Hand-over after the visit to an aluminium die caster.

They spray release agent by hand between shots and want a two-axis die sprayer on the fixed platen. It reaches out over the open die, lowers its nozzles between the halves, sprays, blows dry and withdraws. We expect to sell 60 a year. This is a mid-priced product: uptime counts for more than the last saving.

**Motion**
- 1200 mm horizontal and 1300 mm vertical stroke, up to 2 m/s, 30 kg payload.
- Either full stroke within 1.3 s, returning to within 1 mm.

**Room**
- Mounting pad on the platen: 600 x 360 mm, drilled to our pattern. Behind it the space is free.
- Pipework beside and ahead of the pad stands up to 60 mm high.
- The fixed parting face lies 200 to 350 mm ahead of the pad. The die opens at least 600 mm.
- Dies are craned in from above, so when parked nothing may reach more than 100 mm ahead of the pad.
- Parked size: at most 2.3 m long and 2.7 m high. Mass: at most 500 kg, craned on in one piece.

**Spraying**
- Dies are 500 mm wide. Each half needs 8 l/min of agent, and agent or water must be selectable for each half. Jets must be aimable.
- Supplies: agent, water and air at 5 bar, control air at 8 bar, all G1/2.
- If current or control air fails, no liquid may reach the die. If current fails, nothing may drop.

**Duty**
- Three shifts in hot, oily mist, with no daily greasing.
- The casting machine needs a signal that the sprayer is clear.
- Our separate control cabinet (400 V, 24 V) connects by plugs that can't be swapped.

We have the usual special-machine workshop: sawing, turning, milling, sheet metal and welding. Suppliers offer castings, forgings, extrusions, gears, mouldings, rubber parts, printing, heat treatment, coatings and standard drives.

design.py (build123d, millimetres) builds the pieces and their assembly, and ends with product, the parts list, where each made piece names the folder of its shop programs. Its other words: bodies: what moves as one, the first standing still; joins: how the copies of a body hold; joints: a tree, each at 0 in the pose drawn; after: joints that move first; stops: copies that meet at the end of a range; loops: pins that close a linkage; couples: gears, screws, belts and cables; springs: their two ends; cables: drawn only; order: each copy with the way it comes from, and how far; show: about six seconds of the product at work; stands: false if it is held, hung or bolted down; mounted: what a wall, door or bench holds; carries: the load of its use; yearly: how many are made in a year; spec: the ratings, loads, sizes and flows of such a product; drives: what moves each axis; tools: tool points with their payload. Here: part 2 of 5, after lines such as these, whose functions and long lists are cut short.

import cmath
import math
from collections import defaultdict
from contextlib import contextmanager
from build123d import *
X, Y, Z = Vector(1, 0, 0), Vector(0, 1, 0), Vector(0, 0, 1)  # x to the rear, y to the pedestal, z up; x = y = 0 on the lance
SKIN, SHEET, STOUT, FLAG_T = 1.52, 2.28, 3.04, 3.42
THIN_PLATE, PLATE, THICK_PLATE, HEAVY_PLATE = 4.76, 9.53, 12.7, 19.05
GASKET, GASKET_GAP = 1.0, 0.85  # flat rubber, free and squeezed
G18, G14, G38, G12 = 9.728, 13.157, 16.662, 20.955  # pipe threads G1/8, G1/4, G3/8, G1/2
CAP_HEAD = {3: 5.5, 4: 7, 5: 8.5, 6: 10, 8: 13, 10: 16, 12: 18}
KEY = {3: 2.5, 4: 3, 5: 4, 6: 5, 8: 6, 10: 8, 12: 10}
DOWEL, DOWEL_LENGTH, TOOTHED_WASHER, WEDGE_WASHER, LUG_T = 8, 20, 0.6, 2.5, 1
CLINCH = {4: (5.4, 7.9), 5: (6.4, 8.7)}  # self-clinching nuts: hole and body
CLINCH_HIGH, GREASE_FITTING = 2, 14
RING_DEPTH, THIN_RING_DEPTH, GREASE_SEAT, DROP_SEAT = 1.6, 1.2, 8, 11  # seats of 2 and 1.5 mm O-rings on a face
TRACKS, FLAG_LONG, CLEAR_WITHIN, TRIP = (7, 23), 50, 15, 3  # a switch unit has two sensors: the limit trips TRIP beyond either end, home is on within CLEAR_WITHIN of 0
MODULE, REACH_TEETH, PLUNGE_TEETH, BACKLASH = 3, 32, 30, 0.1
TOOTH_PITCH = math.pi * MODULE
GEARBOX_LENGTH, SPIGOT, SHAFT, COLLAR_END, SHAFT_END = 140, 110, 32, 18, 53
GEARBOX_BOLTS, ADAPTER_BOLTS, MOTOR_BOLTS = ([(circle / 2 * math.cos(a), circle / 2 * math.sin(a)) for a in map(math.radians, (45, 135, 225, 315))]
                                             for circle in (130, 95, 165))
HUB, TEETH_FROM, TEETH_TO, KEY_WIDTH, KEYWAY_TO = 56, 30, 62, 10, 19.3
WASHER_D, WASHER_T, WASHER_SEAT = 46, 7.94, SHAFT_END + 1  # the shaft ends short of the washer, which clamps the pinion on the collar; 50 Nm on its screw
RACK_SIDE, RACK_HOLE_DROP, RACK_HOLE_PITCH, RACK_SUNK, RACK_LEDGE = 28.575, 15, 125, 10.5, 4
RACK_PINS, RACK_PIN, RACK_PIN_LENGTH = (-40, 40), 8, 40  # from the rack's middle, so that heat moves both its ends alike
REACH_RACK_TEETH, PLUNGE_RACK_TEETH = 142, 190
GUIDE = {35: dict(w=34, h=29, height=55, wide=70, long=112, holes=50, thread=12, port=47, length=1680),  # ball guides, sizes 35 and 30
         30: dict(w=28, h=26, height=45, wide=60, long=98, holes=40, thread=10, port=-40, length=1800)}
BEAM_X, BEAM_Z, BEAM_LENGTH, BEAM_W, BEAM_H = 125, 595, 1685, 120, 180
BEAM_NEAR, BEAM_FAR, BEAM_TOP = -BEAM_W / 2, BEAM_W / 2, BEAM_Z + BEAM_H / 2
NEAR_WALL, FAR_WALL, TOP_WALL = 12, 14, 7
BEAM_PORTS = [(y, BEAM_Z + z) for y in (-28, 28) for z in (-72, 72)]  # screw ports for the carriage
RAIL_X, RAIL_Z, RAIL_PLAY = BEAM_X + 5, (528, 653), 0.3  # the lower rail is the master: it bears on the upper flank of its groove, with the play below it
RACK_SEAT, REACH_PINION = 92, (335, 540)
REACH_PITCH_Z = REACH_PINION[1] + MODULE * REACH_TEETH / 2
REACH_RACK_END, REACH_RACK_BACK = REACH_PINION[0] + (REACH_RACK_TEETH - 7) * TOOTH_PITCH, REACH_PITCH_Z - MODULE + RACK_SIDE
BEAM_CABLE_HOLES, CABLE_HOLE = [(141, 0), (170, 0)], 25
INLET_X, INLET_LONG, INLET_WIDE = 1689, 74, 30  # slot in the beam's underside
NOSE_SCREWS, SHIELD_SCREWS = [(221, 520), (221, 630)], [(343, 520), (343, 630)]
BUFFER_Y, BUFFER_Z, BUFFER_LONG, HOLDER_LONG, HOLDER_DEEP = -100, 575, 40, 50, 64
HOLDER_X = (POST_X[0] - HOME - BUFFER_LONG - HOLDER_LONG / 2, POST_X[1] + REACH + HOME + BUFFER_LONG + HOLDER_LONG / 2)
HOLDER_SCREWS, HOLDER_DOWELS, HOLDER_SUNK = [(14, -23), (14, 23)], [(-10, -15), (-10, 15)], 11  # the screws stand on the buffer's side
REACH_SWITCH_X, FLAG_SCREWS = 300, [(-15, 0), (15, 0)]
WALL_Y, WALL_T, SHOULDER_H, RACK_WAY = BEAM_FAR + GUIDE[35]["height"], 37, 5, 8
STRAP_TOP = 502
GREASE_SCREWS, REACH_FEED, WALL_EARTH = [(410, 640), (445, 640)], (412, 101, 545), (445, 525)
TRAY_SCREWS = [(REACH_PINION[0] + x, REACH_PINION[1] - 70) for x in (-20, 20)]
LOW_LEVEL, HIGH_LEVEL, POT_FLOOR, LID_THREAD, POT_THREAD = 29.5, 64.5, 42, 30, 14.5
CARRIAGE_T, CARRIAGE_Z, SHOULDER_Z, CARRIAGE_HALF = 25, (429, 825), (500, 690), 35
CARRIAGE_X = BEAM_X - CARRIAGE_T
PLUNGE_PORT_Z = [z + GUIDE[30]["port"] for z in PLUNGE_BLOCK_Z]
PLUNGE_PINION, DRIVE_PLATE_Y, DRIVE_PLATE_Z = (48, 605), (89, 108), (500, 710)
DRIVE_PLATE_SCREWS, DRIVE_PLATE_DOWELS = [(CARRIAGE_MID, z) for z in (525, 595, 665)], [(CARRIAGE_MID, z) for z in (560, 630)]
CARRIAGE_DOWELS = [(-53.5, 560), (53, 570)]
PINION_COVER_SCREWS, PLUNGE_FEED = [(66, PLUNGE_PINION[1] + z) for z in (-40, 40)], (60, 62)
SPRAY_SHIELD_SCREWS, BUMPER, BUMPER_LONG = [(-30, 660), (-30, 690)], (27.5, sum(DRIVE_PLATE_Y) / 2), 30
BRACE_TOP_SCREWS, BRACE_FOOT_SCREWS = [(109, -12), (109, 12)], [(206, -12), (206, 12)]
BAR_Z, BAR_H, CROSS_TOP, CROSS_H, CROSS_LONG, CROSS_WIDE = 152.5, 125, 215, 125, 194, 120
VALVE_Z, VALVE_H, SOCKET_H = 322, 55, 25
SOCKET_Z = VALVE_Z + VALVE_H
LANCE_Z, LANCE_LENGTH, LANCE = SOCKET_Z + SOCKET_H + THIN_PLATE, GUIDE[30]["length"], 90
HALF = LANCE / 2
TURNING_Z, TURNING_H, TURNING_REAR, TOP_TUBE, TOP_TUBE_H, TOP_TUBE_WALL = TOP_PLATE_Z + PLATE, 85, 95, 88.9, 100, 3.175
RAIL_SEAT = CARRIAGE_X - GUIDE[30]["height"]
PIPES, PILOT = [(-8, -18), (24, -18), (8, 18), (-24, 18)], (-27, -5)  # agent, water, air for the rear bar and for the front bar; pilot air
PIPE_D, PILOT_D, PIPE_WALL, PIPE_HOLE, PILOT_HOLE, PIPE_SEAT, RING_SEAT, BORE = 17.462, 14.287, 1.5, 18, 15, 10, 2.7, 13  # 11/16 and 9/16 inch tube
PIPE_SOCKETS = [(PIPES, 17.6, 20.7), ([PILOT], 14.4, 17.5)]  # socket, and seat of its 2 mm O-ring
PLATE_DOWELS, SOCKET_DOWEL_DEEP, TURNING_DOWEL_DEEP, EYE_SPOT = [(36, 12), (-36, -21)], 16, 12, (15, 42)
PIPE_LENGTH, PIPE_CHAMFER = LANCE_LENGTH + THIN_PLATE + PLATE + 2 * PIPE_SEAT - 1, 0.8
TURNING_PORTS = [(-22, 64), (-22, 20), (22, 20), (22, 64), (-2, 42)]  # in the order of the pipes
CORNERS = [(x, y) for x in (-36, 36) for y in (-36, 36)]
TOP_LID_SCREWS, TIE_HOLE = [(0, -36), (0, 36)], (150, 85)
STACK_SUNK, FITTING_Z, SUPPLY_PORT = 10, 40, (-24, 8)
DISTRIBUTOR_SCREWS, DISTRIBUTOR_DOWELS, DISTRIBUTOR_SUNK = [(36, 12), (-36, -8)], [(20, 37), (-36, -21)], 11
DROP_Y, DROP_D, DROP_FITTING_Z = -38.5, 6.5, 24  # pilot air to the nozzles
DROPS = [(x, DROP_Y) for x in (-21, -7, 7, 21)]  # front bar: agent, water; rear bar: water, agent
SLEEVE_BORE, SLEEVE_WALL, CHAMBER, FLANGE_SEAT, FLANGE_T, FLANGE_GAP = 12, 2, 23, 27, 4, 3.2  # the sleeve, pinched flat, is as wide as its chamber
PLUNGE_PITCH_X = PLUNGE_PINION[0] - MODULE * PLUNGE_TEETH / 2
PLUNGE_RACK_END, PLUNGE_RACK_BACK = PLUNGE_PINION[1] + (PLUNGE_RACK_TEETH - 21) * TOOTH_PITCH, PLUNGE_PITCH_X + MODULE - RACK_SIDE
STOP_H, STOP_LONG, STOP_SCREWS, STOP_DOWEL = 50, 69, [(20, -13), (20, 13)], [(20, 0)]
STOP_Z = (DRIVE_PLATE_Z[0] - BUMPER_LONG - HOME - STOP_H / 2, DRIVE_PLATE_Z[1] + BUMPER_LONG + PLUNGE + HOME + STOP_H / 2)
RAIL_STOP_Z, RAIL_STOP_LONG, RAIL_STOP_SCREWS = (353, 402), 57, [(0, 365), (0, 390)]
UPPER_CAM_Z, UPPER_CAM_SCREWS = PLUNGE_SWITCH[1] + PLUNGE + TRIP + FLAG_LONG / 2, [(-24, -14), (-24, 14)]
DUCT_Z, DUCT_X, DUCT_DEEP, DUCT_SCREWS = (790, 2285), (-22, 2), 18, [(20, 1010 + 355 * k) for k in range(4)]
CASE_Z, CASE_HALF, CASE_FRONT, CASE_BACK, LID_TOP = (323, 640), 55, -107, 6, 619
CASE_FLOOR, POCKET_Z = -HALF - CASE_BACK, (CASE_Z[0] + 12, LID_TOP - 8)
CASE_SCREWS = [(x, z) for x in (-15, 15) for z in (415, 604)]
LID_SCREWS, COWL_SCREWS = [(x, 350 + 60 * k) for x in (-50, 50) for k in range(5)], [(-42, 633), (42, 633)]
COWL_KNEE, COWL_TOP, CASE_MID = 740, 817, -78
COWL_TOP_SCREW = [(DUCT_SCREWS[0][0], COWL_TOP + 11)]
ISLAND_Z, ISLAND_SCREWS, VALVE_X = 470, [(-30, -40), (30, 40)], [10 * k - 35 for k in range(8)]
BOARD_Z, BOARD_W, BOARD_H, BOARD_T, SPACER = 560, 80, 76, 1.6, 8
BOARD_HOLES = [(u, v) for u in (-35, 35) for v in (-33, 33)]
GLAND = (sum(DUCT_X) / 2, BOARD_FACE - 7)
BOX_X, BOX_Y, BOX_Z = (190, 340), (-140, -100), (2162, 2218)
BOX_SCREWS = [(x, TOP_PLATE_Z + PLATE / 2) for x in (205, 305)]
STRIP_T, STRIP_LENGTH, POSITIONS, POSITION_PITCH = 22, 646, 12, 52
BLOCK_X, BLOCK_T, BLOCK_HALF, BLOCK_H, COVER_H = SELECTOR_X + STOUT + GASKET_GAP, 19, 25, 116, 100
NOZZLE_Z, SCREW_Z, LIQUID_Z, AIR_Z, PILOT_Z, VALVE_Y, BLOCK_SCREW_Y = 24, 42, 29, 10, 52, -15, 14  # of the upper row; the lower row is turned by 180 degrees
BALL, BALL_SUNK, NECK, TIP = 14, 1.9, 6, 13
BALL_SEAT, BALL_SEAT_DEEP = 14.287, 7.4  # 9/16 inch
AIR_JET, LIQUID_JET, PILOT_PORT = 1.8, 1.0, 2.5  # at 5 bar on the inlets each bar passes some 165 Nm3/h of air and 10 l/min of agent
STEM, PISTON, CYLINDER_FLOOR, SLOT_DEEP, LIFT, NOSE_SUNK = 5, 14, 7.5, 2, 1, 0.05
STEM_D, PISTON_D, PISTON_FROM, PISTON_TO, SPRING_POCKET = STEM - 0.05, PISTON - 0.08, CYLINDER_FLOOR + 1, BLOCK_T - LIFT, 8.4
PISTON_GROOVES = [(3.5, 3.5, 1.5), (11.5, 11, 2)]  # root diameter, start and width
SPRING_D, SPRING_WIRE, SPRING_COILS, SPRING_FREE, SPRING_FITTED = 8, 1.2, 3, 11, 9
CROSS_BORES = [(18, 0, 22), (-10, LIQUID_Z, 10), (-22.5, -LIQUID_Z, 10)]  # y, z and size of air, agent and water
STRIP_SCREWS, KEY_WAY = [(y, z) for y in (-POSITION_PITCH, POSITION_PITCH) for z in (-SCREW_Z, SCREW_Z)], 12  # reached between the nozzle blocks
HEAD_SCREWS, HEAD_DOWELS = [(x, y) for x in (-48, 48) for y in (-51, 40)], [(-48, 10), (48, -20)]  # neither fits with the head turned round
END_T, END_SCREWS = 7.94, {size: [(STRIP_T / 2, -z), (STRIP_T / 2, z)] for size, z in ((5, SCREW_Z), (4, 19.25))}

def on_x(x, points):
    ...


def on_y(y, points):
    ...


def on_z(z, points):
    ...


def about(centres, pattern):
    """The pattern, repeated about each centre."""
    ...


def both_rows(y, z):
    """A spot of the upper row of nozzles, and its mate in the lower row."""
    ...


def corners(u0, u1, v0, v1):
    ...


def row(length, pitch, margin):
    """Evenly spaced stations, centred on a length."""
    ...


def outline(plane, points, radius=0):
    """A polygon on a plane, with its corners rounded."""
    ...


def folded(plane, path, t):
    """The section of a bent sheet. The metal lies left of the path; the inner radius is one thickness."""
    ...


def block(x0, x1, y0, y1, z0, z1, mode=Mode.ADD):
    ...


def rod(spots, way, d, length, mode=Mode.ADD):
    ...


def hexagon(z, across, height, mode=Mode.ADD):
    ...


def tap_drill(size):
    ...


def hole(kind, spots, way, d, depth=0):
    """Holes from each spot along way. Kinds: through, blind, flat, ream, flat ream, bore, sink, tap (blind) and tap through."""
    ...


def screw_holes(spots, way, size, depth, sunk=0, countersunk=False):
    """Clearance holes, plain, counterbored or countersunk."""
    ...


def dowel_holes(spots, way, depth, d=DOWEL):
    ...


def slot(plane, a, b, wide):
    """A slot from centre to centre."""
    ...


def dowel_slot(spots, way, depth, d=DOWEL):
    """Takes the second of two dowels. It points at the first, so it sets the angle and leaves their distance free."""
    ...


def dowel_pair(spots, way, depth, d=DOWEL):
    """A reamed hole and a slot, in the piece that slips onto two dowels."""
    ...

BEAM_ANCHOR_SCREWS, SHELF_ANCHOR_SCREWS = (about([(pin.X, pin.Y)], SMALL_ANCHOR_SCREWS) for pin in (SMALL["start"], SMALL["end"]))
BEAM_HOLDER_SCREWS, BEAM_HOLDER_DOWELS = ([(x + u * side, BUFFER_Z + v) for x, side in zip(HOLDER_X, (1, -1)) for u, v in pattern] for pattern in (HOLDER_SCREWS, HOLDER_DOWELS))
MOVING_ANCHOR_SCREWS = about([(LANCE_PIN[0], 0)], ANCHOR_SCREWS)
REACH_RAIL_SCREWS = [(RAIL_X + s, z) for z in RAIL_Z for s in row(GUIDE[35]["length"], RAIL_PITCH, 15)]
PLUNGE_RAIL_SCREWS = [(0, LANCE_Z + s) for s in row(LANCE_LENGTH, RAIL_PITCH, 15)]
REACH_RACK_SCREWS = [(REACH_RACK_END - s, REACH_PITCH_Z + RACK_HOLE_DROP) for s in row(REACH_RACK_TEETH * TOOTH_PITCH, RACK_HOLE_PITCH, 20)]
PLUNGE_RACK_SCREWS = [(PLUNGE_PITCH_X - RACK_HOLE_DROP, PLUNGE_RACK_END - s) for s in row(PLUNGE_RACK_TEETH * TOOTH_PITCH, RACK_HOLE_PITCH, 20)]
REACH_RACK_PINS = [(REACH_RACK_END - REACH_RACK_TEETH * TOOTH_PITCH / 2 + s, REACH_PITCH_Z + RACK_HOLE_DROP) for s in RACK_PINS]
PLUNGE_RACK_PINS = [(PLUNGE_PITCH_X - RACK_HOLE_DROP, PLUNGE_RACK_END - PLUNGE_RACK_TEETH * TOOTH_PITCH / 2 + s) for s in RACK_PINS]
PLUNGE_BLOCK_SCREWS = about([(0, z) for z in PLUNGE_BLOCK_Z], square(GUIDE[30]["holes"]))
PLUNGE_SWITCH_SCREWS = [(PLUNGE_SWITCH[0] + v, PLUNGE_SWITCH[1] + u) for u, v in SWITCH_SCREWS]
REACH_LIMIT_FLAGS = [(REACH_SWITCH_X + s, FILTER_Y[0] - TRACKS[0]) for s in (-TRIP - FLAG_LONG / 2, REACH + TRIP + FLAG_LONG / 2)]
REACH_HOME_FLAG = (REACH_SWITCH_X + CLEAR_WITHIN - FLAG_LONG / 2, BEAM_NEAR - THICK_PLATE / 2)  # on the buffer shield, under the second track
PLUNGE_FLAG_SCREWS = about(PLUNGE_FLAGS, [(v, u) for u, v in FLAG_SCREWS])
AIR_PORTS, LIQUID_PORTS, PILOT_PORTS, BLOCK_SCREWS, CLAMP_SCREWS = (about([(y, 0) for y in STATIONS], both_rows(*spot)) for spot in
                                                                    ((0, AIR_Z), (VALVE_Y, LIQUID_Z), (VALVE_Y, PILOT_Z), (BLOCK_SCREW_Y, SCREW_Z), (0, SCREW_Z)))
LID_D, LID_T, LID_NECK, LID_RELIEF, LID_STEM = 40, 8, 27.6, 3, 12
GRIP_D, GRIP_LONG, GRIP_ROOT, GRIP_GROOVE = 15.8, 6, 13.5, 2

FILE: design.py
def make_strainer_lid():
    """Knurled, hand-tight; its flange seats on the block and seals on an O-ring there. A second ring, on its spigot, grips the strainer and draws it out."""
    r, d, grip, tip = LID_D / 2, LID_THREAD / 2, GRIP_D / 2, -LID_STEM - GRIP_LONG
    top, bottom = (-LID_STEM - (GRIP_LONG + side * GRIP_GROOVE) / 2 for side in (-1, 1))
    with BuildPart() as lid:
        shape = [(0, LID_T), (r - 1, LID_T), (r, LID_T - 1), (r, 0), (LID_NECK / 2, 0), (LID_NECK / 2, -LID_RELIEF), (d, -LID_RELIEF),
                 (d, 1 - LID_STEM), (d - 1, -LID_STEM), (grip, -LID_STEM), (grip, top), (GRIP_ROOT / 2, top), (GRIP_ROOT / 2, bottom), (grip, bottom),
                 (grip, tip + 0.8), (grip - 0.8, tip), (0, tip)]
        revolve(outline(Plane.XZ, shape), Axis.Z)
    return lid.part


# ================================================================ beam and carriage
SEAT_STOCK = 0.5  # left on the profiles' rail and rack seats, and milled off in one set-up


def beam_section(stock=0):
    """The beam's profile about its centre: a groove for the lower rail, a hollow rib with a ledge behind the rack, four screw ports"""
    w, h, rib, back = BEAM_W / 2, BEAM_H / 2, REACH_PITCH_Z + RACK_HOLE_DROP - BEAM_Z, REACH_RACK_BACK - BEAM_Z
    (lower, upper), rail = (z - BEAM_Z for z in RAIL_Z), GUIDE[35]["w"] / 2
    under, over, ledge = lower - rail - RAIL_PLAY + stock, lower + rail - stock, RACK_SEAT + RACK_LEDGE
    with BuildSketch(Plane.YZ) as section:
        Polygon((-w, -h), (w + 3, -h), (w + 3, under), (w + stock, under), (w + stock, over), (w + 3, over), (w + 3, lower + 23), (w - 1, lower + 23),
                (w - 1, rib - 11), (RACK_SEAT + stock, rib - 11), (RACK_SEAT + stock, back - stock), (ledge, back - stock), (ledge, rib + 14), (w - 1, rib + 14),
                (w - 1, upper - 19), (w + stock, upper - 19), (w + stock, h), (-w, h), align=None)
        with Locations(((NEAR_WALL - FAR_WALL) / 2, 0)):
            RectangleRounded(BEAM_W - NEAR_WALL - FAR_WALL, BEAM_H - 2 * TOP_WALL, 2, mode=Mode.SUBTRACT)
        with Locations((w + 8, rib)):
            RectangleRounded(16, 11, 2, mode=Mode.SUBTRACT)
        for y, z in BEAM_PORTS:
            with Locations((y, z - BEAM_Z + math.copysign(2, z - BEAM_Z))):
                RectangleRounded(22, 26, 2)
            with Locations((y, z - BEAM_Z)):
                Circle(tap_drill(12) / 2, mode=Mode.SUBTRACT)
    return section.sketch


def make_beam():
    """Built about the middle of its front end."""
    own = lambda spots: [spot - Vector(BEAM_X, 0, BEAM_Z) for spot in spots]
    inlet, span = INLET_X - BEAM_X, (INLET_LONG - INLET_WIDE) / 2
    with BuildPart() as beam:
        extrude(beam_section(), BEAM_LENGTH)
        hole("tap through", own(on_x(BEAM_X, BEAM_PORTS)), X, 12, 32)
        hole("ream", own(on_x(BEAM_X, CARRIAGE_DOWELS)), X, DOWEL, 14)
        hole("tap through", own(on_y(BEAM_FAR, REACH_RAIL_SCREWS)), -Y, 8, FAR_WALL)
        hole("tap through", own(on_y(RACK_SEAT, REACH_RACK_SCREWS)), -Y, 8, 16)
        hole("through", own(on_y(RACK_SEAT, REACH_RACK_PINS)), -Y, RACK_PIN, 16)
        hole("tap through", own(on_y(BEAM_NEAR, NOSE_SCREWS + SHIELD_SCREWS + BEAM_HOLDER_SCREWS)), Y, 8, NEAR_WALL)
        hole("ream", own(on_y(BEAM_NEAR, BEAM_HOLDER_DOWELS)), Y, DOWEL, NEAR_WALL)
        hole("tap", own(on_z(BEAM_TOP - BEAM_H, BEAM_ANCHOR_SCREWS)), Z, 5, 8)
        hole("tap", own(on_z(BEAM_TOP, about(REACH_LIMIT_FLAGS, FLAG_SCREWS))), -Z, 3, 5.5)
        hole("tap through", own(on_z(BEAM_TOP, BRACE_FOOT_SCREWS)), -Z, 5, TOP_WALL)
        hole("through", own(on_z(BEAM_TOP, BEAM_CABLE_HOLES)), -Z, CABLE_HOLE, TOP_WALL)
        extrude(slot(Plane.XY.offset(-BEAM_H / 2), (inlet - span, 0), (inlet + span, 0), INLET_WIDE), TOP_WALL, mode=Mode.SUBTRACT)
    return beam.part


def make_rack(teeth):
    """Module 3, pitch line on z = 0, from the middle of a gap to the middle of a gap. Its back lies on a milled ledge, and two spring pins take the thrust"""
    length, slope = teeth * TOOTH_PITCH, math.tan(math.radians(20))
    flank = [(TOOTH_PITCH / 4 + BACKLASH / 2 + z * slope, z) for z in (-1.25 * MODULE, MODULE)]
    tooth = [*flank, *[(TOOTH_PITCH - x, z) for x, z in flank[::-1]]]
    toothed = [(k * TOOTH_PITCH + x, z) for k in range(teeth) for x, z in tooth]
    with BuildPart() as rack:
        shape = [(0, MODULE - RACK_SIDE), (0, -1.25 * MODULE), *toothed, (length, -1.25 * MODULE), (length, MODULE - RACK_SIDE)]
        extrude(outline(Plane.XZ, shape), RACK_SIDE, dir=Y)
        screw_holes(on_y(RACK_SIDE, [(s, -RACK_HOLE_DROP) for s in row(length, RACK_HOLE_PITCH, 20)]), -Y, 8, RACK_SIDE, sunk=RACK_SUNK)
        hole("through", on_y(RACK_SIDE, [(length / 2 + s, -RACK_HOLE_DROP) for s in RACK_PINS]), -Y, RACK_PIN, RACK_SIDE)
    return rack.part


def make_reach_rack():
    return make_rack(REACH_RACK_TEETH)


def make_plunge_rack():
    return make_rack(PLUNGE_RACK_TEETH)


def gear_section(teeth):
    """Involute teeth of 20 degrees, one of them on +x."""
    pitch = MODULE * teeth / 2
    base, root, tip = pitch * math.cos(math.radians(20)), pitch - 1.25 * MODULE, pitch + MODULE
    involute = lambda r: math.tan(a := math.acos(min(base / r, 1))) - a
    half = lambda r: (TOOTH_PITCH / 2 - BACKLASH) / 2 / pitch + involute(pitch) - involute(r)
    at = lambda r, a: (r * math.cos(a), r * math.sin(a))
    radii, step = [base + (tip - base) * (k / 4) ** 1.5 for k in range(5)], 2 * math.pi / teeth
    with BuildSketch(Plane.XY.offset(TEETH_FROM)) as gear:
        with BuildLine():
            for a in (k * step for k in range(teeth)):
                for side in (-1, 1):
                    Line(at(root, a + side * half(base)), at(base, a + side * half(base)))
                    Spline([at(r, a + side * half(r)) for r in radii])
                ThreePointArc(at(tip, a - half(tip)), at(tip, a), at(tip, a + half(tip)))
                ThreePointArc(at(root, a + half(base)), at(root, a + step / 2), at(root, a + step - half(base)))
        make_face()
    return gear.sketch


def make_pinion(teeth):
    """On the gearbox's shaft, z = 0 at the gearbox flange"""
    with BuildPart() as pinion:
        extrude(gear_section(teeth), TEETH_TO - TEETH_FROM)
        rod([(0, 0, COLLAR_END)], Z, HUB, TEETH_FROM - COLLAR_END)
        rod([(0, 0, COLLAR_END)], Z, SHAFT, TEETH_TO, Mode.SUBTRACT)
        rod([(0, 0, WASHER_SEAT)], Z, WASHER_D + 1, TEETH_TO, Mode.SUBTRACT)
        hole("sink", [(0, 0, COLLAR_END)], Z, SHAFT + 2)
        block(0, KEYWAY_TO, -KEY_WIDTH / 2, KEY_WIDTH / 2, COLLAR_END, WASHER_SEAT, Mode.SUBTRACT)
    return pinion.part


def make_reach_pinion():
    return make_pinion(REACH_TEETH)


def make_plunge_pinion():
    return make_pinion(PLUNGE_TEETH)


def make_pinion_washer():
    with BuildPart() as washer:
        rod([(0, 0, 0)], Z, WASHER_D, WASHER_T)
        screw_holes([Vector(0, 0, WASHER_T)], -Z, 12, WASHER_T, countersunk=True)
    return washer.part


def make_pinion_tray():
    """Guards the horizontal pinion from below and at both sides, and catches its grease"""
    (x, z), half = REACH_PINION, MODULE * (REACH_TEETH + 2) / 2 + 5
    low, near, far = z - half, RACK_SEAT - 6, WALL_Y - SKIN
    with BuildPart() as tray:
        extrude(folded(Plane.XZ.offset(-near - 5), [(x - half, z + 40), (x - half, low), (x + half, low), (x + half, z + 40)], SKIN), far - near - 9, dir=Y)
        extrude(folded(Plane.YZ.offset(x - half + 6), [(near, low + 19), (near, low), (far, low), (far, low - 24)], SKIN), 2 * (half - 6), dir=X)
        screw_holes(on_y(far, TRAY_SCREWS), Y, 5, SKIN)
        hole("through", on_x(x + half, [REACH_FEED[1:]]), -X, 4.5, SKIN)  # grips the grease line
    return tray.part


def make_pinion_cover():
    """Keeps fingers off the vertical pinion; open toward the rack"""
    (x, z), half = PLUNGE_PINION, MODULE * (PLUNGE_TEETH + 2) / 2 + 5
    mouth, back, near = PLUNGE_PITCH_X + 2 * MODULE, CARRIAGE_X, HALF - 3
    with BuildPart() as cover:
        extrude(folded(Plane.XZ.offset(-near - 5), [(mouth, z - half), (back, z - half), (back, z + half), (mouth, z + half)], SKIN), 40, dir=Y)
        extrude(folded(Plane.XY.offset(z - half + 6), [(x, near), (back, near), (back, near + 20)], SKIN), 2 * (half - 6), dir=Z)
        screw_holes(on_x(back, PINION_COVER_SCREWS), -X, 5, SKIN)
        hole("through", on_z(z + half, [PLUNGE_FEED]), -Z, 4.5, SKIN)  # grips the grease line
    return cover.part


def make_nose_plate():
    """Side plate with a ledge, on the beam's nose."""
    with BuildPart() as plate:
        extrude(outline(Plane.XZ, corners(165, 262, 495, 655), 3), THICK_PLATE, dir=-Y)
        extrude(outline(Plane.XZ, corners(170, 252, 533, 547), 3), 22, dir=-Y)
        screw_holes(on_y(-THICK_PLATE, NOSE_SCREWS), Y, 8, THICK_PLATE, sunk=8.5)
    return plate.part


def make_buffer_shield():
    """Passes inside the stop post and over the strap; carries the home flag."""
    x = HOLDER_X[0]
    with BuildPart() as shield:
        extrude(outline(Plane.XZ, corners(264, 364, STRAP_TOP + 2, BEAM_TOP), 3), THICK_PLATE, dir=-Y)
        extrude(outline(Plane.XZ, corners(x - 32, x + 32, BUFFER_Z - 38, BUFFER_Z + 38), 3), THICK_PLATE, dir=-Y, mode=Mode.SUBTRACT)
        screw_holes(on_y(-THICK_PLATE, SHIELD_SCREWS), Y, 8, THICK_PLATE, sunk=8.5)
        hole("tap", on_z(BEAM_TOP, about([(REACH_HOME_FLAG[0], -THICK_PLATE / 2)], FLAG_SCREWS)), -Z, 3, 5.5)
    return shield.part


def make_buffer_holder():
    """Its two dowels take the buffer's blow; the buffer stands on +x."""
    with BuildPart() as holder:
        block(-HOLDER_LONG / 2, HOLDER_LONG / 2, -HOLDER_DEEP, 0, -34, 34)
        screw_holes(on_y(-HOLDER_DEEP, HOLDER_SCREWS), Y, 8, HOLDER_DEEP, sunk=HOLDER_SUNK)
        dowel_pair(on_y(0, HOLDER_DOWELS), -Y, 10)
        hole("tap through", [(HOLDER_LONG / 2, BUFFER_Y - BEAM_NEAR, 0)], -X, 10, HOLDER_LONG)
    return holder.part


def make_flag():
    """Steel flag that damps one sensor of a switch unit. Each axis has one flag alone in its home track; with both damped, the casting machine is told that the sprayer is clear."""
    with BuildPart() as flag:
        extrude(outline(Plane.XY, corners(-FLAG_LONG / 2, FLAG_LONG / 2, -6, 6), 2), FLAG_T)
        screw_holes(on_z(FLAG_T, FLAG_SCREWS), -Z, 3, FLAG_T, countersunk=True)
    return flag.part


def make_carriage():
    """On the beam's front end; the lance's two guide blocks sit on its front face, x = 0."""
    t, w, (z0, z1), (s0, s1), far = CARRIAGE_T, CARRIAGE_HALF, CARRIAGE_Z, SHOULDER_Z, DRIVE_PLATE_Y[0]
    own, ports = lambda points: [(x - CARRIAGE_X, v) for x, v in points], [(0, z) for z in PLUNGE_PORT_Z]
    with BuildPart() as carriage:
        shape = [(-w, z0), (w, z0), (w, s0), (far, s0), (far, s1), (w, s1), (w, z1), (-w, z1), (-w, s1), (BEAM_NEAR, s1), (BEAM_NEAR, s0), (-w, s0)]
        extrude(outline(Plane.YZ, shape, 10), t)
        screw_holes(on_x(0, BEAM_PORTS), X, 12, t, sunk=13)
        screw_holes(on_x(t, PLUNGE_BLOCK_SCREWS), -X, 8, t, sunk=9)
        dowel_pair(on_x(t, CARRIAGE_DOWELS), -X, 10)
        hole("flat", on_x(0, ports), X, GREASE_SEAT, THIN_RING_DEPTH)  # grease, to the port in each block's end cap
        hole("blind", on_x(THIN_RING_DEPTH, ports), X, 4.5, t / 2)
        hole("tap", on_x(t, ports[:1]), -X, 6, 8)
        hole("tap through", [(t / 2, w, PLUNGE_PORT_Z[1])], -Y, 6, 8)
        hole("blind", [(t / 2, w, PLUNGE_PORT_Z[1])], -Y, tap_drill(6), w)
        hole("tap", on_y(far, own(DRIVE_PLATE_SCREWS)), -Y, 8, 22)
        dowel_holes(on_y(far, own(DRIVE_PLATE_DOWELS)), -Y, 12)
        hole("tap", on_y(BEAM_NEAR, own(PLUNGE_SWITCH_SCREWS)), Y, 5, 12)
        hole("tap", on_z(z1, own(BRACE_TOP_SCREWS)), -Z, 5, 11)
        hole("tap", on_x(0, PINION_COVER_SCREWS), X, 5, 9)
    return carriage.part


def make_drive_plate():
    """Carries the vertical gearbox and both buffers of the lance"""
    t, (z0, z1) = DRIVE_PLATE_Y[1] - DRIVE_PLATE_Y[0], DRIVE_PLATE_Z
    with BuildPart() as plate:
        extrude(outline(Plane.XZ, corners(-45, BEAM_X, z0, z1), 5), t, dir=Y)
        hole("bore", on_y(t, [PLUNGE_PINION]), -Y, SPIGOT, t)
        hole("sink", on_y(t, [PLUNGE_PINION]), -Y, SPIGOT + 2)
        hole("tap through", on_y(t, about([PLUNGE_PINION], GEARBOX_BOLTS)), -Y, 8, t)
        screw_holes(on_y(t, DRIVE_PLATE_SCREWS), -Y, 8, t, sunk=9)
        dowel_pair(on_y(0, DRIVE_PLATE_DOWELS), Y, 10)
        hole("tap through", on_y(t, SPRAY_SHIELD_SCREWS), -Y, 8, t)
        hole("tap", [(BUMPER[0], t / 2, z1)], -Z, 8, 19)
        hole("tap", [(BUMPER[0], t / 2, z0)], Z, 8, 19)
    return plate.part


def make_spray_shield():
    """Stands ahead of the vertical gearbox, on the side toward the die."""
    with BuildPart() as shield:
        extrude(outline(Plane.XZ, [(-46, 642), (-14, 642), (-14, 730), (-70, 824), (-152, 824), (-152, 775)], 8), PLATE, dir=Y)
        screw_holes(on_y(0, SPRAY_SHIELD_SCREWS), Y, 8, PLATE)
    return shield.part


def make_brace():
    """Slants from the carriage's top to the beam, over the cables that leave the beam."""
    top = CARRIAGE_Z[1]
    with BuildPart() as brace:
        extrude(folded(Plane.XZ.offset(30), [(CARRIAGE_X, top), (BEAM_X + 4, top), (188, BEAM_TOP), (215, BEAM_TOP)], SHEET), 60, dir=Y)
        screw_holes(on_z(top + SHEET, BRACE_TOP_SCREWS), -Z, 5, SHEET)
        screw_holes(on_z(BEAM_TOP + SHEET, BRACE_FOOT_SCREWS), -Z, 5, SHEET)
    return brace.part


# ================================================================ lance: each piece is built about the lance's axis
def lance_section(stock=0):
    """The lance's profile: a raised seat and ledge for the rail, a thick wall and a ledge for the rack, a screw port in each corner."""
    h, seat, rail, back = HALF, RAIL_SEAT + stock, GUIDE[30]["w"] / 2, PLUNGE_RACK_BACK
    with BuildSketch() as section:
        Polygon((-h, -h), (h, -h), (h, -rail), (seat, -rail), (seat, rail - stock), (RAIL_SEAT + 3, rail - stock), (RAIL_SEAT + 3, rail + 4), (h, rail + 4),
                (h, h + stock), (back + stock, h + stock), (back + stock, h + RACK_LEDGE), (back - 5, h + RACK_LEDGE), (back - 5, h), (-h, h), align=None)
        with Locations((-31, -h), (-31, h)):
            Rectangle(3, 3, mode=Mode.SUBTRACT)
        Polygon((-39, -28), (-28, -28), (-28, -39), (28, -39), (28, -28), (39, -28), (39, 28), (28, 28), (28, 33), (-28, 33), (-28, 28), (-39, 28),
                align=None, mode=Mode.SUBTRACT)
        with Locations(*CORNERS):
            Circle(tap_drill(8) / 2, mode=Mode.SUBTRACT)
    return section.sketch


def make_lance():
    own = lambda spots: [spot - Z * LANCE_Z for spot in spots]
    with BuildPart() as lance:
        extrude(lance_section(), LANCE_LENGTH)
        hole("tap through", on_z(0, CORNERS), Z, 8, 28)
        hole("tap through", on_z(LANCE_LENGTH, CORNERS), -Z, 8, 28)
        hole("tap through", own(on_x(RAIL_SEAT, PLUNGE_RAIL_SCREWS)), -X, 8, RAIL_SEAT - 39)
        hole("tap through", own(on_y(HALF, PLUNGE_RACK_SCREWS + about([(0, z) for z in STOP_Z], STOP_SCREWS))), -Y, 8, 12)
        hole("ream", own(on_y(HALF, about([(0, z) for z in STOP_Z], STOP_DOWEL))), -Y, DOWEL, 12)
        hole("through", own(on_y(HALF, PLUNGE_RACK_PINS)), -Y, RACK_PIN, 12)
        hole("tap through", own(on_y(-HALF, CASE_SCREWS + DUCT_SCREWS + COWL_TOP_SCREW)), Y, 5, 6)
        hole("tap through", own(on_x(HALF, about([(0, UPPER_CAM_Z)], UPPER_CAM_SCREWS))), -X, 5, 6)
    return lance.part


def make_tube(d):
    with BuildPart() as tube:
        with BuildSketch():
            Circle(d / 2)
            Circle(d / 2 - PIPE_WALL, mode=Mode.SUBTRACT)
        extrude(amount=PIPE_LENGTH)
        chamfer(edges().filter_by(GeomType.CIRCLE).group_by(SortBy.RADIUS)[-1], PIPE_CHAMFER)  # leads into the O-rings
    return tube.part


def make_pipe():
    return make_tube(PIPE_D)


def make_pilot_pipe():
    return make_tube(PILOT_D)


def pipe_holes(t):
    hole("through", on_z(t, PIPES), -Z, PIPE_HOLE, t)
    hole("through", on_z(t, [PILOT]), -Z, PILOT_HOLE, t)
    screw_holes(on_z(t, CORNERS), -Z, 8, t)


def pipe_sockets(z, way):
    """A close socket for each pipe, with a lead-in and a seat for its O-ring at the mouth."""
    for spots, socket, ring in PIPE_SOCKETS:
        hole("flat", on_z(z, spots), way, ring, RING_SEAT)
        hole("flat", on_z(z, spots), way, socket, PIPE_SEAT)
        hole("sink", on_z(z, spots), way, ring + 1)


def make_ring_plate():
    """Keeps the lower O-rings in their seats; a hole and a slot line it up on the socket plate's dowels"""
    with BuildPart() as plate:
        extrude(outline(Plane.XY, corners(-HALF, HALF, -HALF, HALF), 1), THIN_PLATE)
        pipe_holes(THIN_PLATE)
        hole("ream", on_z(THIN_PLATE, PLATE_DOWELS[:1]), -Z, DOWEL, THIN_PLATE)
        dowel_slot(on_z(THIN_PLATE, PLATE_DOWELS), -Z, THIN_PLATE)
    return plate.part


def make_top_plate():
    """Keeps the upper O-rings in their seats and reaches back to the main chain."""
    wide = -BOX_Y[1]
    tail = [(320, wide), (355, 72), (385, 72)]
    near = [(x, -y) for x, y in [(-HALF, HALF), (TURNING_REAR, HALF), (130, wide), *tail]]
    with BuildPart() as plate:
        extrude(outline(Plane.XY, [(-HALF, HALF), (HALF, HALF), (60, wide), *tail, *near[::-1]], 2), PLATE)
        pipe_holes(PLATE)
        hole("ream", on_z(PLATE, PLATE_DOWELS), -Z, DOWEL, PLATE)
        hole("through", on_z(PLATE, [TIE_HOLE]), -Z, 12, PLATE)  # for a hose tie
        hole("tap through", on_z(PLATE, MOVING_ANCHOR_SCREWS), -Z, 5, PLATE)
        hole("tap", on_y(BOX_Y[1], [(x, PLATE / 2) for x, _ in BOX_SCREWS]), Y, 5, 12)
    return plate.part


def make_turning_block():
    """Turns the five hoses down into the five pipes; a hole and a slot line it up on the top plate's dowels."""
    with BuildPart() as turning:
        block(-HALF, TURNING_REAR, -HALF, HALF, 0, TURNING_H)
        pipe_sockets(0, Z)
        dowel_pair(on_z(0, PLATE_DOWELS), Z, TURNING_DOWEL_DEEP)
        hole("tap", on_x(TURNING_REAR, TURNING_PORTS), -X, G12, 14)
        for pipe, (y, z) in zip([*PIPES, PILOT], TURNING_PORTS):
            hole("blind", [(*pipe, PIPE_SEAT)], Z, 10 if pipe == PILOT else BORE, z - PIPE_SEAT + 2)
            hole("blind", [(TURNING_REAR - 19, y, z)], -X, 12.5, TURNING_REAR - 19 - pipe[0])
        screw_holes(on_z(TURNING_H, CORNERS), -Z, 8, TURNING_H, sunk=9)
        hole("tap", on_z(TURNING_H, TOP_LID_SCREWS), -Z, 6, 18)
        hole("tap", on_y(HALF, [EYE_SPOT]), -Y, 12, 20)
    return turning.part


def make_top_tube():
    with BuildPart() as tube:
        with BuildSketch():
            Rectangle(TOP_TUBE, TOP_TUBE)
            Rectangle(TOP_TUBE - 2 * TOP_TUBE_WALL, TOP_TUBE - 2 * TOP_TUBE_WALL, mode=Mode.SUBTRACT)
        extrude(amount=TOP_TUBE_H)
    return tube.part


def make_top_lid():
    with BuildPart() as lid:
        extrude(outline(Plane.XY, corners(-HALF, HALF, -HALF, HALF), 1), THIN_PLATE)
        screw_holes(on_z(THIN_PLATE, TOP_LID_SCREWS), -Z, 6, THIN_PLATE)
    return lid.part


def make_socket_plate():
    """Upper valve plate: takes the pipes' lower ends and lets the pilot air out on the near side."""
    with BuildPart() as plate:
        block(-HALF, HALF, -HALF, HALF, 0, SOCKET_H)
        pipe_sockets(SOCKET_H, -Z)
        dowel_holes(on_z(SOCKET_H, PLATE_DOWELS), -Z, SOCKET_DOWEL_DEEP)
        hole("through", on_z(SOCKET_H - PIPE_SEAT, PIPES), -Z, BORE, SOCKET_H - PIPE_SEAT)
        hole("blind", on_z(SOCKET_H - PIPE_SEAT, [PILOT]), -Z, 10, 9)
        hole("tap through", on_y(-HALF, [SUPPLY_PORT]), Y, 7, 8)
        hole("blind", on_y(-HALF, [SUPPLY_PORT]), Y, tap_drill(7), HALF + PILOT[1] - 1)
        screw_holes(on_z(SOCKET_H, CORNERS), -Z, 8, SOCKET_H)
        hole("tap", on_x(HALF, [(y, z - SOCKET_Z) for y, z in RAIL_STOP_SCREWS[1:]]), -X, 6, 12)
    return plate.part

def make_valve_plate():
    """Lower valve plate: four chambers, in each of which pilot air of 8 bar pinches a rubber sleeve shut against 5 bar.
    It also turns the nozzles' four pilot lines downward"""
    with BuildPart() as plate:
        block(-HALF, HALF, -HALF, HALF, 0, VALVE_H)
        hole("flat", on_z(VALVE_H, PIPES), -Z, FLANGE_SEAT, FLANGE_GAP)
        hole("flat", on_z(0, PIPES), Z, FLANGE_SEAT, FLANGE_GAP)
        hole("through", on_z(VALVE_H - FLANGE_GAP, PIPES), -Z, CHAMBER, VALVE_H - 2 * FLANGE_GAP)
        hole("tap through", on_y(-HALF, [(x, FITTING_Z) for x, _ in PIPES]), Y, 7, 8)
        for x, y in PIPES:
            hole("blind", [(x, -HALF, FITTING_Z)], Y, tap_drill(7), HALF + y - CHAMBER / 2 + 2)
        hole("tap", on_y(-HALF, [(x, DROP_FITTING_Z) for x, _ in DROPS]), Y, 5, 5)
        hole("blind", on_z(0, DROPS), Z, 3, DROP_FITTING_Z)
        screw_holes(on_z(0, CORNERS), Z, 8, VALVE_H, sunk=STACK_SUNK)
        hole("tap", on_z(0, DISTRIBUTOR_SCREWS), Z, 10, 26)
        dowel_pair(on_z(0, DISTRIBUTOR_DOWELS), Z, 10)
        hole("tap", on_x(HALF, [(y, z - VALVE_Z) for y, z in RAIL_STOP_SCREWS[:1]]), -X, 6, 12)
    return plate.part


def make_distributor_block():
    """The head hangs on it by four screws and two dowels. It comes off by two screws of its own; the sleeves are then drawn out from below, with valve case and pipes left in place."""
    high = VALVE_Z - CROSS_TOP
    with BuildPart() as distributor:
        block(-57, 57, -60, 60, 0, high)
        hole("through", on_z(0, PIPES), Z, BORE, high)
        hole("flat", on_z(high, DROPS), -Z, DROP_SEAT, THIN_RING_DEPTH)
        hole("through", on_z(0, DROPS), Z, DROP_D, high - THIN_RING_DEPTH)
        screw_holes(on_z(0, DISTRIBUTOR_SCREWS), Z, 10, high, sunk=DISTRIBUTOR_SUNK)
        dowel_holes(on_z(high, DISTRIBUTOR_DOWELS), -Z, 11)
        hole("tap", on_z(0, HEAD_SCREWS), Z, 8, 22)
        dowel_pair(on_z(0, HEAD_DOWELS), Z, 11)
    return distributor.part


def make_rail_stop():
    """Closes the rail's lower end, so that the lance can't be lifted out of its blocks."""
    with BuildPart() as stop:
        block(0, RAIL_STOP_LONG, -HALF, HALF, *RAIL_STOP_Z)
        screw_holes(on_x(RAIL_STOP_LONG, RAIL_STOP_SCREWS), -X, 6, RAIL_STOP_LONG, sunk=7)
    return stop.part


def make_lance_stop():
    """Meets a buffer on the drive plate; its dowel takes the blow"""
    with BuildPart() as stop:
        block(9, HALF, 0, STOP_LONG, -STOP_H / 2, STOP_H / 2)
        screw_holes(on_y(STOP_LONG, STOP_SCREWS), -Y, 8, STOP_LONG)
        dowel_holes(on_y(0, STOP_DOWEL), Y, 10)
    return stop.part


def make_upper_cam():
    """Reaches the limit track only, at the lance's lowest."""
    with BuildPart() as cam:
        extrude(outline(Plane.YZ, corners(BEAM_NEAR - TRACKS[0] - 6, -15, -FLAG_LONG / 2, FLAG_LONG / 2), 3), THICK_PLATE)
        screw_holes(on_x(THICK_PLATE, UPPER_CAM_SCREWS), -X, 5, THICK_PLATE, countersunk=True)
    return cam.part


def duct_section():
    (x0, x1), deep = DUCT_X, DUCT_DEEP
    return outline(Plane.XY, [(x0, 0), (x0, -deep), (x1, -deep), (x1, -2), (38, -2), (38, 0), (x1 - 2, 0), (x1 - 2, 2 - deep), (x0 + 2, 2 - deep), (x0 + 2, 0)])


def make_duct():
    """Leads the valve cable down the lance."""
    with BuildPart() as duct:
        extrude(duct_section(), DUCT_Z[1] - DUCT_Z[0])
        screw_holes(on_y(-2, [(x, z - DUCT_Z[0]) for x, z in DUCT_SCREWS + COWL_TOP_SCREW]), Y, 5, 2)
    return duct.part


def make_valve_case():
    """Holds the pilot valves and their board; its back is bedded on the lance in flange sealant."""
    (z0, z1), w = CASE_Z, CASE_HALF
    with BuildPart() as case:
        block(-w, w, CASE_FRONT, -HALF, z0, z1)
        extrude(outline(Plane.XZ.offset(-CASE_FRONT), corners(10 - w, w - 10, *POCKET_Z), 10), CASE_FLOOR - CASE_FRONT, dir=Y, mode=Mode.SUBTRACT)
        extrude(outline(Plane.XZ.offset(HALF), corners(-34, 34, z0 + 16, 396), 10), CASE_BACK, dir=-Y, mode=Mode.SUBTRACT)
        hole("tap", on_y(CASE_FRONT, LID_SCREWS + COWL_SCREWS), Y, 4, 11)
        screw_holes(on_y(-HALF, CASE_SCREWS), -Y, 5, CASE_BACK)
        hole("tap through", on_y(-HALF, about([(0, ISLAND_Z)], ISLAND_SCREWS)), -Y, 4, CASE_BACK)
        hole("tap through", on_y(-HALF, about([(0, BOARD_Z)], BOARD_HOLES)), -Y, 3, CASE_BACK)
        hole("tap", on_x(w, PLUNGE_FLAG_SCREWS), -X, 3, 5.5)
        hole("tap through", [(0, CASE_MID, z0)], Z, G38, 12)
        hole("tap through", on_z(z1, [GLAND]), -Z, 16, 11)
        hole("through", on_z(z1 - 11, [GLAND]), -Z, tap_drill(16), z1 - 11 - POCKET_Z[1])
    return case.part


def make_lid_gasket():
    w = CASE_HALF
    with BuildPart() as gasket:
        extrude(outline(Plane.XZ, corners(-w, w, CASE_Z[0], LID_TOP), 3), GASKET, dir=-Y)
        extrude(outline(Plane.XZ, corners(10 - w, w - 10, *POCKET_Z), 10), GASKET, dir=-Y, mode=Mode.SUBTRACT)
        screw_holes(on_y(0, LID_SCREWS), -Y, 4, GASKET)
    return gasket.part


def make_valve_lid():
    with BuildPart() as lid:
        extrude(outline(Plane.XZ, corners(-CASE_HALF, CASE_HALF, CASE_Z[0], LID_TOP), 3), STOUT, dir=-Y)
        screw_holes(on_y(0, LID_SCREWS), -Y, 4, STOUT)
    return lid.part


def make_cowl():
    """Covers the cable between duct and valve case; its slanted top sheds spray."""
    w, t, front, back = CASE_HALF, SKIN, CASE_FRONT - SKIN, -HALF - 2 - SKIN
    with BuildPart() as cowl:
        extrude(folded(Plane.YZ.offset(2 * t + 1 - w), [(back, COWL_TOP + 20), (back, COWL_TOP), (front, COWL_KNEE), (front, LID_TOP + 1)], t), 2 * (w - 2 * t - 1), dir=X)
        extrude(folded(Plane.XY.offset(CASE_Z[1] + 1), [(-w, back), (-w, front), (w, front), (w, back)], t), COWL_KNEE - CASE_Z[1] - 4, dir=Z)
        for side in (-1, 1):
            wing = [(front + 6, COWL_KNEE - 3), (back, COWL_KNEE - 3), (back, COWL_TOP - 3), (front + 6, COWL_KNEE + 5)]
            extrude(outline(Plane.YZ.offset(side * w), wing), t, dir=X * -side)
        slope = Vector(0, back - front, COWL_TOP - COWL_KNEE).normalized()
        roof = Plane((0, back, COWL_TOP), x_dir=X, z_dir=X.cross(slope))
        left, right = DUCT_X[0] - 2, DUCT_X[1] + 2
        notch = [(2 * t - w, -3), (left, -3), (left, -27), (right, -27), (right, 30), (2 * t - w, 30)]
        extrude(outline(roof, notch), 15, both=True, mode=Mode.SUBTRACT)  # the duct passes here
        screw_holes(on_y(front, COWL_SCREWS), Y, 4, t)
        screw_holes(on_y(back, COWL_TOP_SCREW), Y, 5, t)
    return cowl.part


def make_valve_board():
    """Switches the eight pilot solenoids"""
    with BuildPart() as board:
        with BuildSketch():
            Rectangle(BOARD_W, BOARD_H)
            with Locations(*BOARD_HOLES):
                Circle(1.6, mode=Mode.SUBTRACT)
        extrude(amount=BOARD_T)
    return board.part


# ================================================================ head: z = 0 on the bars' middle, x outward from each piece's back
def make_cross_piece():
    """Shares agent and water between the two bars, and gives each its own air and its own two pilot lines. Its O-rings lie in its top face."""
    end, top = CROSS_LONG / 2, CROSS_TOP - BAR_Z
    agent, water, *airs = PIPES
    (air_y, air_z, air_d), *liquids = CROSS_BORES
    with BuildPart() as cross:
        block(-end, end, -CROSS_WIDE / 2, CROSS_WIDE / 2, top - CROSS_H, top)
        for side, air, upper, lower in ((1, airs[0], DROPS[3], DROPS[2]), (-1, airs[1], DROPS[0], DROPS[1])):
            for y, z, d in liquids:
                hole("through", [(side * end, y, z)], X * -side, d, end)
            hole("blind", [(side * end, air_y, air_z)], X * -side, air_d, end - side * air[0])
            for (x, y), z in ((upper, PILOT_Z), (lower, -PILOT_Z)):
                hole("blind", [(side * end, y, z)], X * -side, 9.5, end - side * x)
            hole("blind", on_z(top, [upper]), -Z, DROP_D, top - PILOT_Z)
            hole("tap", on_x(side * end, STRIP_SCREWS), X * -side, 6, 16)
        hole("flat", on_z(top, PIPES), -Z, 24, RING_DEPTH)
        hole("flat", on_z(top, DROPS), -Z, DROP_SEAT, THIN_RING_DEPTH)
        hole("blind", on_z(top, airs), -Z, BORE, top)
        hole("blind", [(agent[0], -13.5, top - RING_DEPTH)], -Z, 10, top - RING_DEPTH - LIQUID_Z)
        hole("blind", [(water[0], liquids[1][0], top - RING_DEPTH)], -Z, 10, top - RING_DEPTH + LIQUID_Z)
        hole("through", on_z(top, DROPS[1:3]), -Z, DROP_D, CROSS_H)
        hole("tap", on_z(top - CROSS_H, DROPS[1:3]), Z, G18, 7)  # plugged
        screw_holes(on_z(top - CROSS_H, HEAD_SCREWS), Z, 8, CROSS_H)
        dowel_holes(on_z(top, HEAD_DOWELS), -Z, 10)
    return cross.part


def strip_section():
    """Air in the middle, agent above, water below, and eight pilot channels along the edges, of which the inner four are used."""
    with BuildSketch(Plane.XZ) as section:
        with Locations((STRIP_T / 2, 0)):
            Rectangle(STRIP_T, BAR_H)
            RectangleRounded(STRIP_T - 6, 30, 1.5, mode=Mode.SUBTRACT)
        with Locations((STRIP_T / 2, LIQUID_Z), (STRIP_T / 2, -LIQUID_Z)):
            RectangleRounded(STRIP_T - 6, 11, 1.5, mode=Mode.SUBTRACT)
        with Locations(*[(x, side * z) for x in (7, 15) for z in (PILOT_Z, PILOT_Z + 6) for side in (-1, 1)]):
            Circle(1.6, mode=Mode.SUBTRACT)
    return section.sketch


def make_supply_strip():
    """Its inlets are drilled both ways round, so that one strip serves either side."""
    with BuildPart() as strip:
        extrude(strip_section(), STRIP_LENGTH / 2, both=True)
        for y, z, d in CROSS_BORES:
            hole("through", on_x(0, [(y, z), (-y, z)]), X, d, 3)
        hole("blind", on_x(0, [(y, z) for y in (-DROP_Y, DROP_Y) for z in (-PILOT_Z, PILOT_Z)]), X, 3, 15)
        hole("through", on_x(STRIP_T, AIR_PORTS + LIQUID_PORTS), -X, 4, 3)
        hole("blind", on_x(STRIP_T, PILOT_PORTS), -X, PILOT_PORT, 7)
        hole("tap", on_x(STRIP_T, BLOCK_SCREWS), -X, 5, 15)
        screw_holes(on_x(STRIP_T, STRIP_SCREWS), -X, 6, STRIP_T, sunk=7)
        for side in (-1, 1):
            for size, spots in END_SCREWS.items():
                hole("tap", on_y(side * STRIP_LENGTH / 2, spots), Y * -side, size, 13)
    return strip.part


def make_cross_gasket():
    top = CROSS_TOP - BAR_Z
    with BuildPart() as gasket:
        block(0, GASKET, -CROSS_WIDE / 2, CROSS_WIDE / 2, top - CROSS_H, top)
        for y, z, d in CROSS_BORES:
            hole("through", on_x(0, [(y, z)]), X, d, GASKET)
        hole("through", on_x(0, [(DROP_Y, -PILOT_Z), (DROP_Y, PILOT_Z)]), X, 5, GASKET)
        screw_holes(on_x(0, STRIP_SCREWS), X, 6, GASKET)
    return gasket.part


def make_port_sheet(t, high, air, liquid):
    with BuildPart() as sheet:
        block(0, t, -STRIP_LENGTH / 2, STRIP_LENGTH / 2, -high / 2, high / 2)
        hole("through", on_x(t, AIR_PORTS), -X, air, t)
        hole("through", on_x(t, LIQUID_PORTS), -X, liquid, t)
        hole("through", on_x(t, PILOT_PORTS), -X, 3.2, t)
        hole("through", on_x(t, STRIP_SCREWS), -X, KEY_WAY, t)
        screw_holes(on_x(t, BLOCK_SCREWS), -X, 5, t)
    return sheet.part


def make_selector_plate():
    """Exchangeable: its holes choose and meter what each nozzle gets."""
    return make_port_sheet(STOUT, BAR_H, AIR_JET, LIQUID_JET)


def make_bar_gasket():
    """The outer one is also the seat of the nozzles' valves."""
    return make_port_sheet(GASKET, BLOCK_H, 4, 2)


def make_end_sheet(t):
    with BuildPart() as sheet:
        block(0, STRIP_T, 0, t, -BAR_H / 2, BAR_H / 2)
        for size, spots in END_SCREWS.items():
            screw_holes(on_y(t, spots), -Y, size, t)
    return sheet.part


def make_end_cap():
    return make_end_sheet(END_T)


def make_end_gasket():
    return make_end_sheet(GASKET)


def make_nozzle_block():
    """Two ball seats and two valve cylinders. Behind each seat a slot mixes air with what the valve lets in; a groove leads pilot air under the piston.
    It stays together with its cover, balls and clamps, and keeps their aim, when its two screws are taken out."""
    t, seats, valves = BLOCK_T, both_rows(0, NOZZLE_Z), both_rows(VALVE_Y, LIQUID_Z)
    apex, feeds = BALL_SUNK + BALL / 2 / math.sin(math.radians(59)) - STOUT, both_rows(VALVE_Y, LIQUID_Z + PISTON / 2 + 0.5)
    with BuildPart() as nozzles:
        block(0, t, -BLOCK_HALF, BLOCK_HALF, -BLOCK_H / 2, BLOCK_H / 2)
        rod(on_x(0, [(y / 2, z) for y, z in STRIP_SCREWS]), X, KEY_WAY, t, Mode.SUBTRACT)
        for air, seat, valve, feed, pilot in zip(both_rows(0, AIR_Z), seats, valves, feeds, both_rows(VALVE_Y, PILOT_Z)):
            for a, b, wide in ((air, seat, 6.4), (seat, valve, 6.4), (feed, pilot, 4)):
                extrude(slot(Plane.YZ, a, b, wide), SLOT_DEEP, mode=Mode.SUBTRACT)
        hole("flat", on_x(t, seats), -X, BALL_SEAT, BALL_SEAT_DEEP - STOUT)
        hole("blind", on_x(t, seats), -X, 9, apex - 0.3 * 9)  # the ball bears in the drill's point
        hole("through", on_x(t, seats), -X, 5, t - SLOT_DEEP)
        hole("flat ream", on_x(t, valves), -X, PISTON, t - CYLINDER_FLOOR)
        hole("ream", on_x(CYLINDER_FLOOR, valves), -X, STEM, CYLINDER_FLOOR - SLOT_DEEP)
        hole("sink", on_x(t, valves), -X, PISTON + 1)
        hole("sink", on_x(CYLINDER_FLOOR, valves), -X, STEM + 1)
        hole("blind", on_x(0, feeds), X, PILOT_PORT, PISTON_FROM)
        hole("tap", on_x(t, both_rows(0, SCREW_Z)), -X, 5, 10)
        screw_holes(on_x(t, both_rows(BLOCK_SCREW_Y, SCREW_Z)), -X, 5, t)
    return nozzles.part


def make_valve_cover():
    """The springs bear on it, and the pistons stop on it; a hole vents each spring's room."""
    half = [(BLOCK_HALF, 33), (BLOCK_HALF - 5, 38), (BLOCK_HALF - 5, COVER_H / 2)]
    side = [(y, -z) for y, z in half[::-1]] + half
    with BuildPart() as cover:
        extrude(outline(Plane.YZ, side + [(-y, -z) for y, z in side], 1), STOUT)
        hole("through", on_x(STOUT, both_rows(0, NOZZLE_Z)), -X, BALL_SEAT, STOUT)
        hole("through", on_x(STOUT, both_rows(VALVE_Y, LIQUID_Z)), -X, 3.2, STOUT)
        screw_holes(on_x(STOUT, both_rows(0, SCREW_Z) + both_rows(BLOCK_SCREW_Y, SCREW_Z)), -X, 5, STOUT)
    return cover.part


def make_valve_piston():
    """z = 0 on the nozzle block's back."""
    stem, head, nose = STEM_D / 2, PISTON_D / 2, -NOSE_SUNK
    with BuildPart() as piston:
        shape = [(0, nose), (stem - 0.3, nose), (stem, nose + 0.3), (stem, PISTON_FROM), (head - 0.3, PISTON_FROM), (head, PISTON_FROM + 0.3), (head, PISTON_TO), (0, PISTON_TO)]
        revolve(outline(Plane.XZ, shape), Axis.Z)
        for root, start, wide in PISTON_GROOVES:
            revolve(outline(Plane.XZ, corners(root / 2, PISTON, start, start + wide)), Axis.Z, mode=Mode.SUBTRACT)
        hole("flat", [(0, 0, PISTON_TO)], -Z, SPRING_POCKET, SPRING_FITTED - LIFT)
    return piston.part


def make_valve_spring():
    return make_ring(SPRING_D - 2 * SPRING_WIRE, SPRING_D, SPRING_FITTED)


def make_nozzle_clamp():
    """One screw draws its cone onto the ball, which is aimed within 17 degrees. The O-ring under the ball seals it, and keeps it pressed whatever the tolerances."""
    arm = SCREW_Z - NOZZLE_Z
    with BuildPart() as clamp:
        with BuildSketch(Plane.YZ):
            with BuildLine():
                nose = CenterArc((0, 0), 12, 170, 200)
                Polyline(nose @ 1, (7.5, arm + 7), (-7.5, arm + 7), nose @ 0)
            make_face()
        extrude(amount=THIN_PLATE)
        for x, way, cone in ((0, X, round(2 * (BALL / math.sqrt(2) - BALL_SUNK), 1)), (THIN_PLATE, -X, 12)):
            hole("through", [(x, 0, 0)], way, 9.5, THIN_PLATE)
            hole("sink", [(x, 0, 0)], way, cone)
        screw_holes(on_x(0, [(0, arm)]), X, 5, THIN_PLATE)
    return clamp.part


NOZZLE_BACK, NOZZLE_BORE, NOZZLE_BORE_END, ORIFICE = 6.3, 4, 4, 3  # the orifice has twice the area of both jets, so neither medium backs into the other


def make_nozzle():
    """Ball nozzle, about the ball's centre."""
    r = BALL / 2
    back, neck = math.sqrt(r * r - NOZZLE_BACK**2), math.sqrt(r * r - NECK**2 / 4)
    with BuildPart() as nozzle:
        with BuildSketch(Plane.XZ):
            with BuildLine():
                ThreePointArc((back, -NOZZLE_BACK), (r, 0), (NECK / 2, neck))
                Polyline((NECK / 2, neck), (NECK / 2, TIP - 0.8), (NECK / 2 - 0.8, TIP), (0, TIP), (0, -NOZZLE_BACK), (back, -NOZZLE_BACK))
            make_face()
        revolve(axis=Axis.Z)
        hole("blind", [(0, 0, -NOZZLE_BACK)], Z, NOZZLE_BORE, NOZZLE_BACK + NOZZLE_BORE_END)
        hole("through", [(0, 0, TIP)], -Z, ORIFICE, TIP - NOZZLE_BORE_END)
    return nozzle.part


# ================================================================ bought parts
def make_screw(name):
    """ISO 4762 cap, ISO 7380 button or ISO 10642 countersunk screw, from a name such as Cap screw M8x30."""
    kind, _, size = name.split()
    d, length = map(int, size[1:].split("x"))
    r, end = d / 2, min(0.12 * d, 0.6)
    shank = [(0, -length), (r - end, -length), (r, end - length)]
    head = {"Cap": [(r, 0), (CAP_HEAD[d] / 2, 0), (CAP_HEAD[d] / 2, 0.9 * d), (CAP_HEAD[d] / 2 - 0.1 * d, d), (0, d)],
            "Button": [(r, 0), (0.95 * d, 0), (0.95 * d, 0.1 * d), (0.75 * d, 0.36 * d), (0.4 * d, 0.55 * d), (0, 0.55 * d)],
            "Flat": [(r, -0.62 * d), (1.12 * d, 0), (0, 0)]}[kind]
    with BuildPart() as screw:
        revolve(outline(Plane.XZ, shank + head), Axis.Z)
        hexagon(head[-1][1] - 0.4 * d, KEY[d] if kind == "Cap" else 0.62 * d, d, Mode.SUBTRACT)
    return screw.part


def make_dowel(d, length):
    with BuildPart() as dowel:
        rod([(0, 0, 0)], Z, d, length)
        chamfer(edges().filter_by(GeomType.CIRCLE), d / 10)
    return dowel.part


def make_spring_pin():
    """As it sits in its hole; free, it is 0.5 larger."""
    with BuildPart() as pin:
        rod([(0, 0, 0)], Z, RACK_PIN, RACK_PIN_LENGTH)
        chamfer(edges().filter_by(GeomType.CIRCLE), 0.8)
        rod([(0, 0, 0)], Z, RACK_PIN - 3, RACK_PIN_LENGTH, Mode.SUBTRACT)
        block(0, RACK_PIN, -0.4, 0.4, 0, RACK_PIN_LENGTH, Mode.SUBTRACT)
    return pin.part


def make_ring(bore, outside, high):
    """A washer or a spacer."""
    with BuildPart() as ring:
        rod([(0, 0, 0)], Z, outside, high)
        rod([(0, 0, 0)], Z, bore, high, Mode.SUBTRACT)
    return ring.part


def make_clinch_nut(size):
    shank, body = CLINCH[size]
    with BuildPart() as nut:
        rod([(0, 0, 0)], Z, body, CLINCH_HIGH)
        rod([(0, 0, 0)], -Z, shank, 0.9)
        rod([(0, 0, CLINCH_HIGH)], -Z, size, 3, Mode.SUBTRACT)
    return nut.part


def make_stud():
    with BuildPart() as stud:
        rod([(0, 0, 0)], Z, 5, 12)
        chamfer(edges().sort_by(Axis.Z)[-1], 0.6)
    return stud.part


def make_nut():
    with BuildPart() as nut:
        hexagon(0, 8, 4.7)
        rod([(0, 0, 0)], Z, 5, 4.7, Mode.SUBTRACT)
    return nut.part


def make_gland():
    with BuildPart() as gland:
        rod([(0, 0, 0)], -Z, 16, 8)
        hexagon(0, 19, 3.5)
        revolve(outline(Plane.XZ, [(0, 3.5), (7.6, 3.5), (7.6, 5.5), (10.6, 5.5), (10.6, 19), (7.6, 25), (0, 25)]), Axis.Z)
        rod([(0, 0, -8)], Z, 8.8, 33, Mode.SUBTRACT)
    return gland.part


def make_grommet(d, wall):
    """For a hole d in a wall from z = 0 up."""
    r = d / 2
    with BuildPart() as grommet:
        revolve(outline(Plane.XZ, [(r - 2, -2), (r + 1.5, -2), (r + 1.5, 0), (r, 0), (r, wall), (r + 1.5, wall), (r + 1.5, wall + 2), (r - 2, wall + 2)]), Axis.Z)
    return grommet.part


def make_slot_grommet():
    """For the slot in the beam's underside, from z = 0 up."""
    ends = [(side * (INLET_LONG - INLET_WIDE) / 2, 0) for side in (-1, 1)]
    with BuildPart() as grommet:
        extrude(slot(Plane.XY, *ends, INLET_WIDE), TOP_WALL)
        for z in (-2, TOP_WALL):
            extrude(slot(Plane.XY.offset(z), *ends, INLET_WIDE + 3), 2)
        extrude(slot(Plane.XY.offset(-2), *ends, INLET_WIDE - 4), TOP_WALL + 4, mode=Mode.SUBTRACT)
    return grommet.part
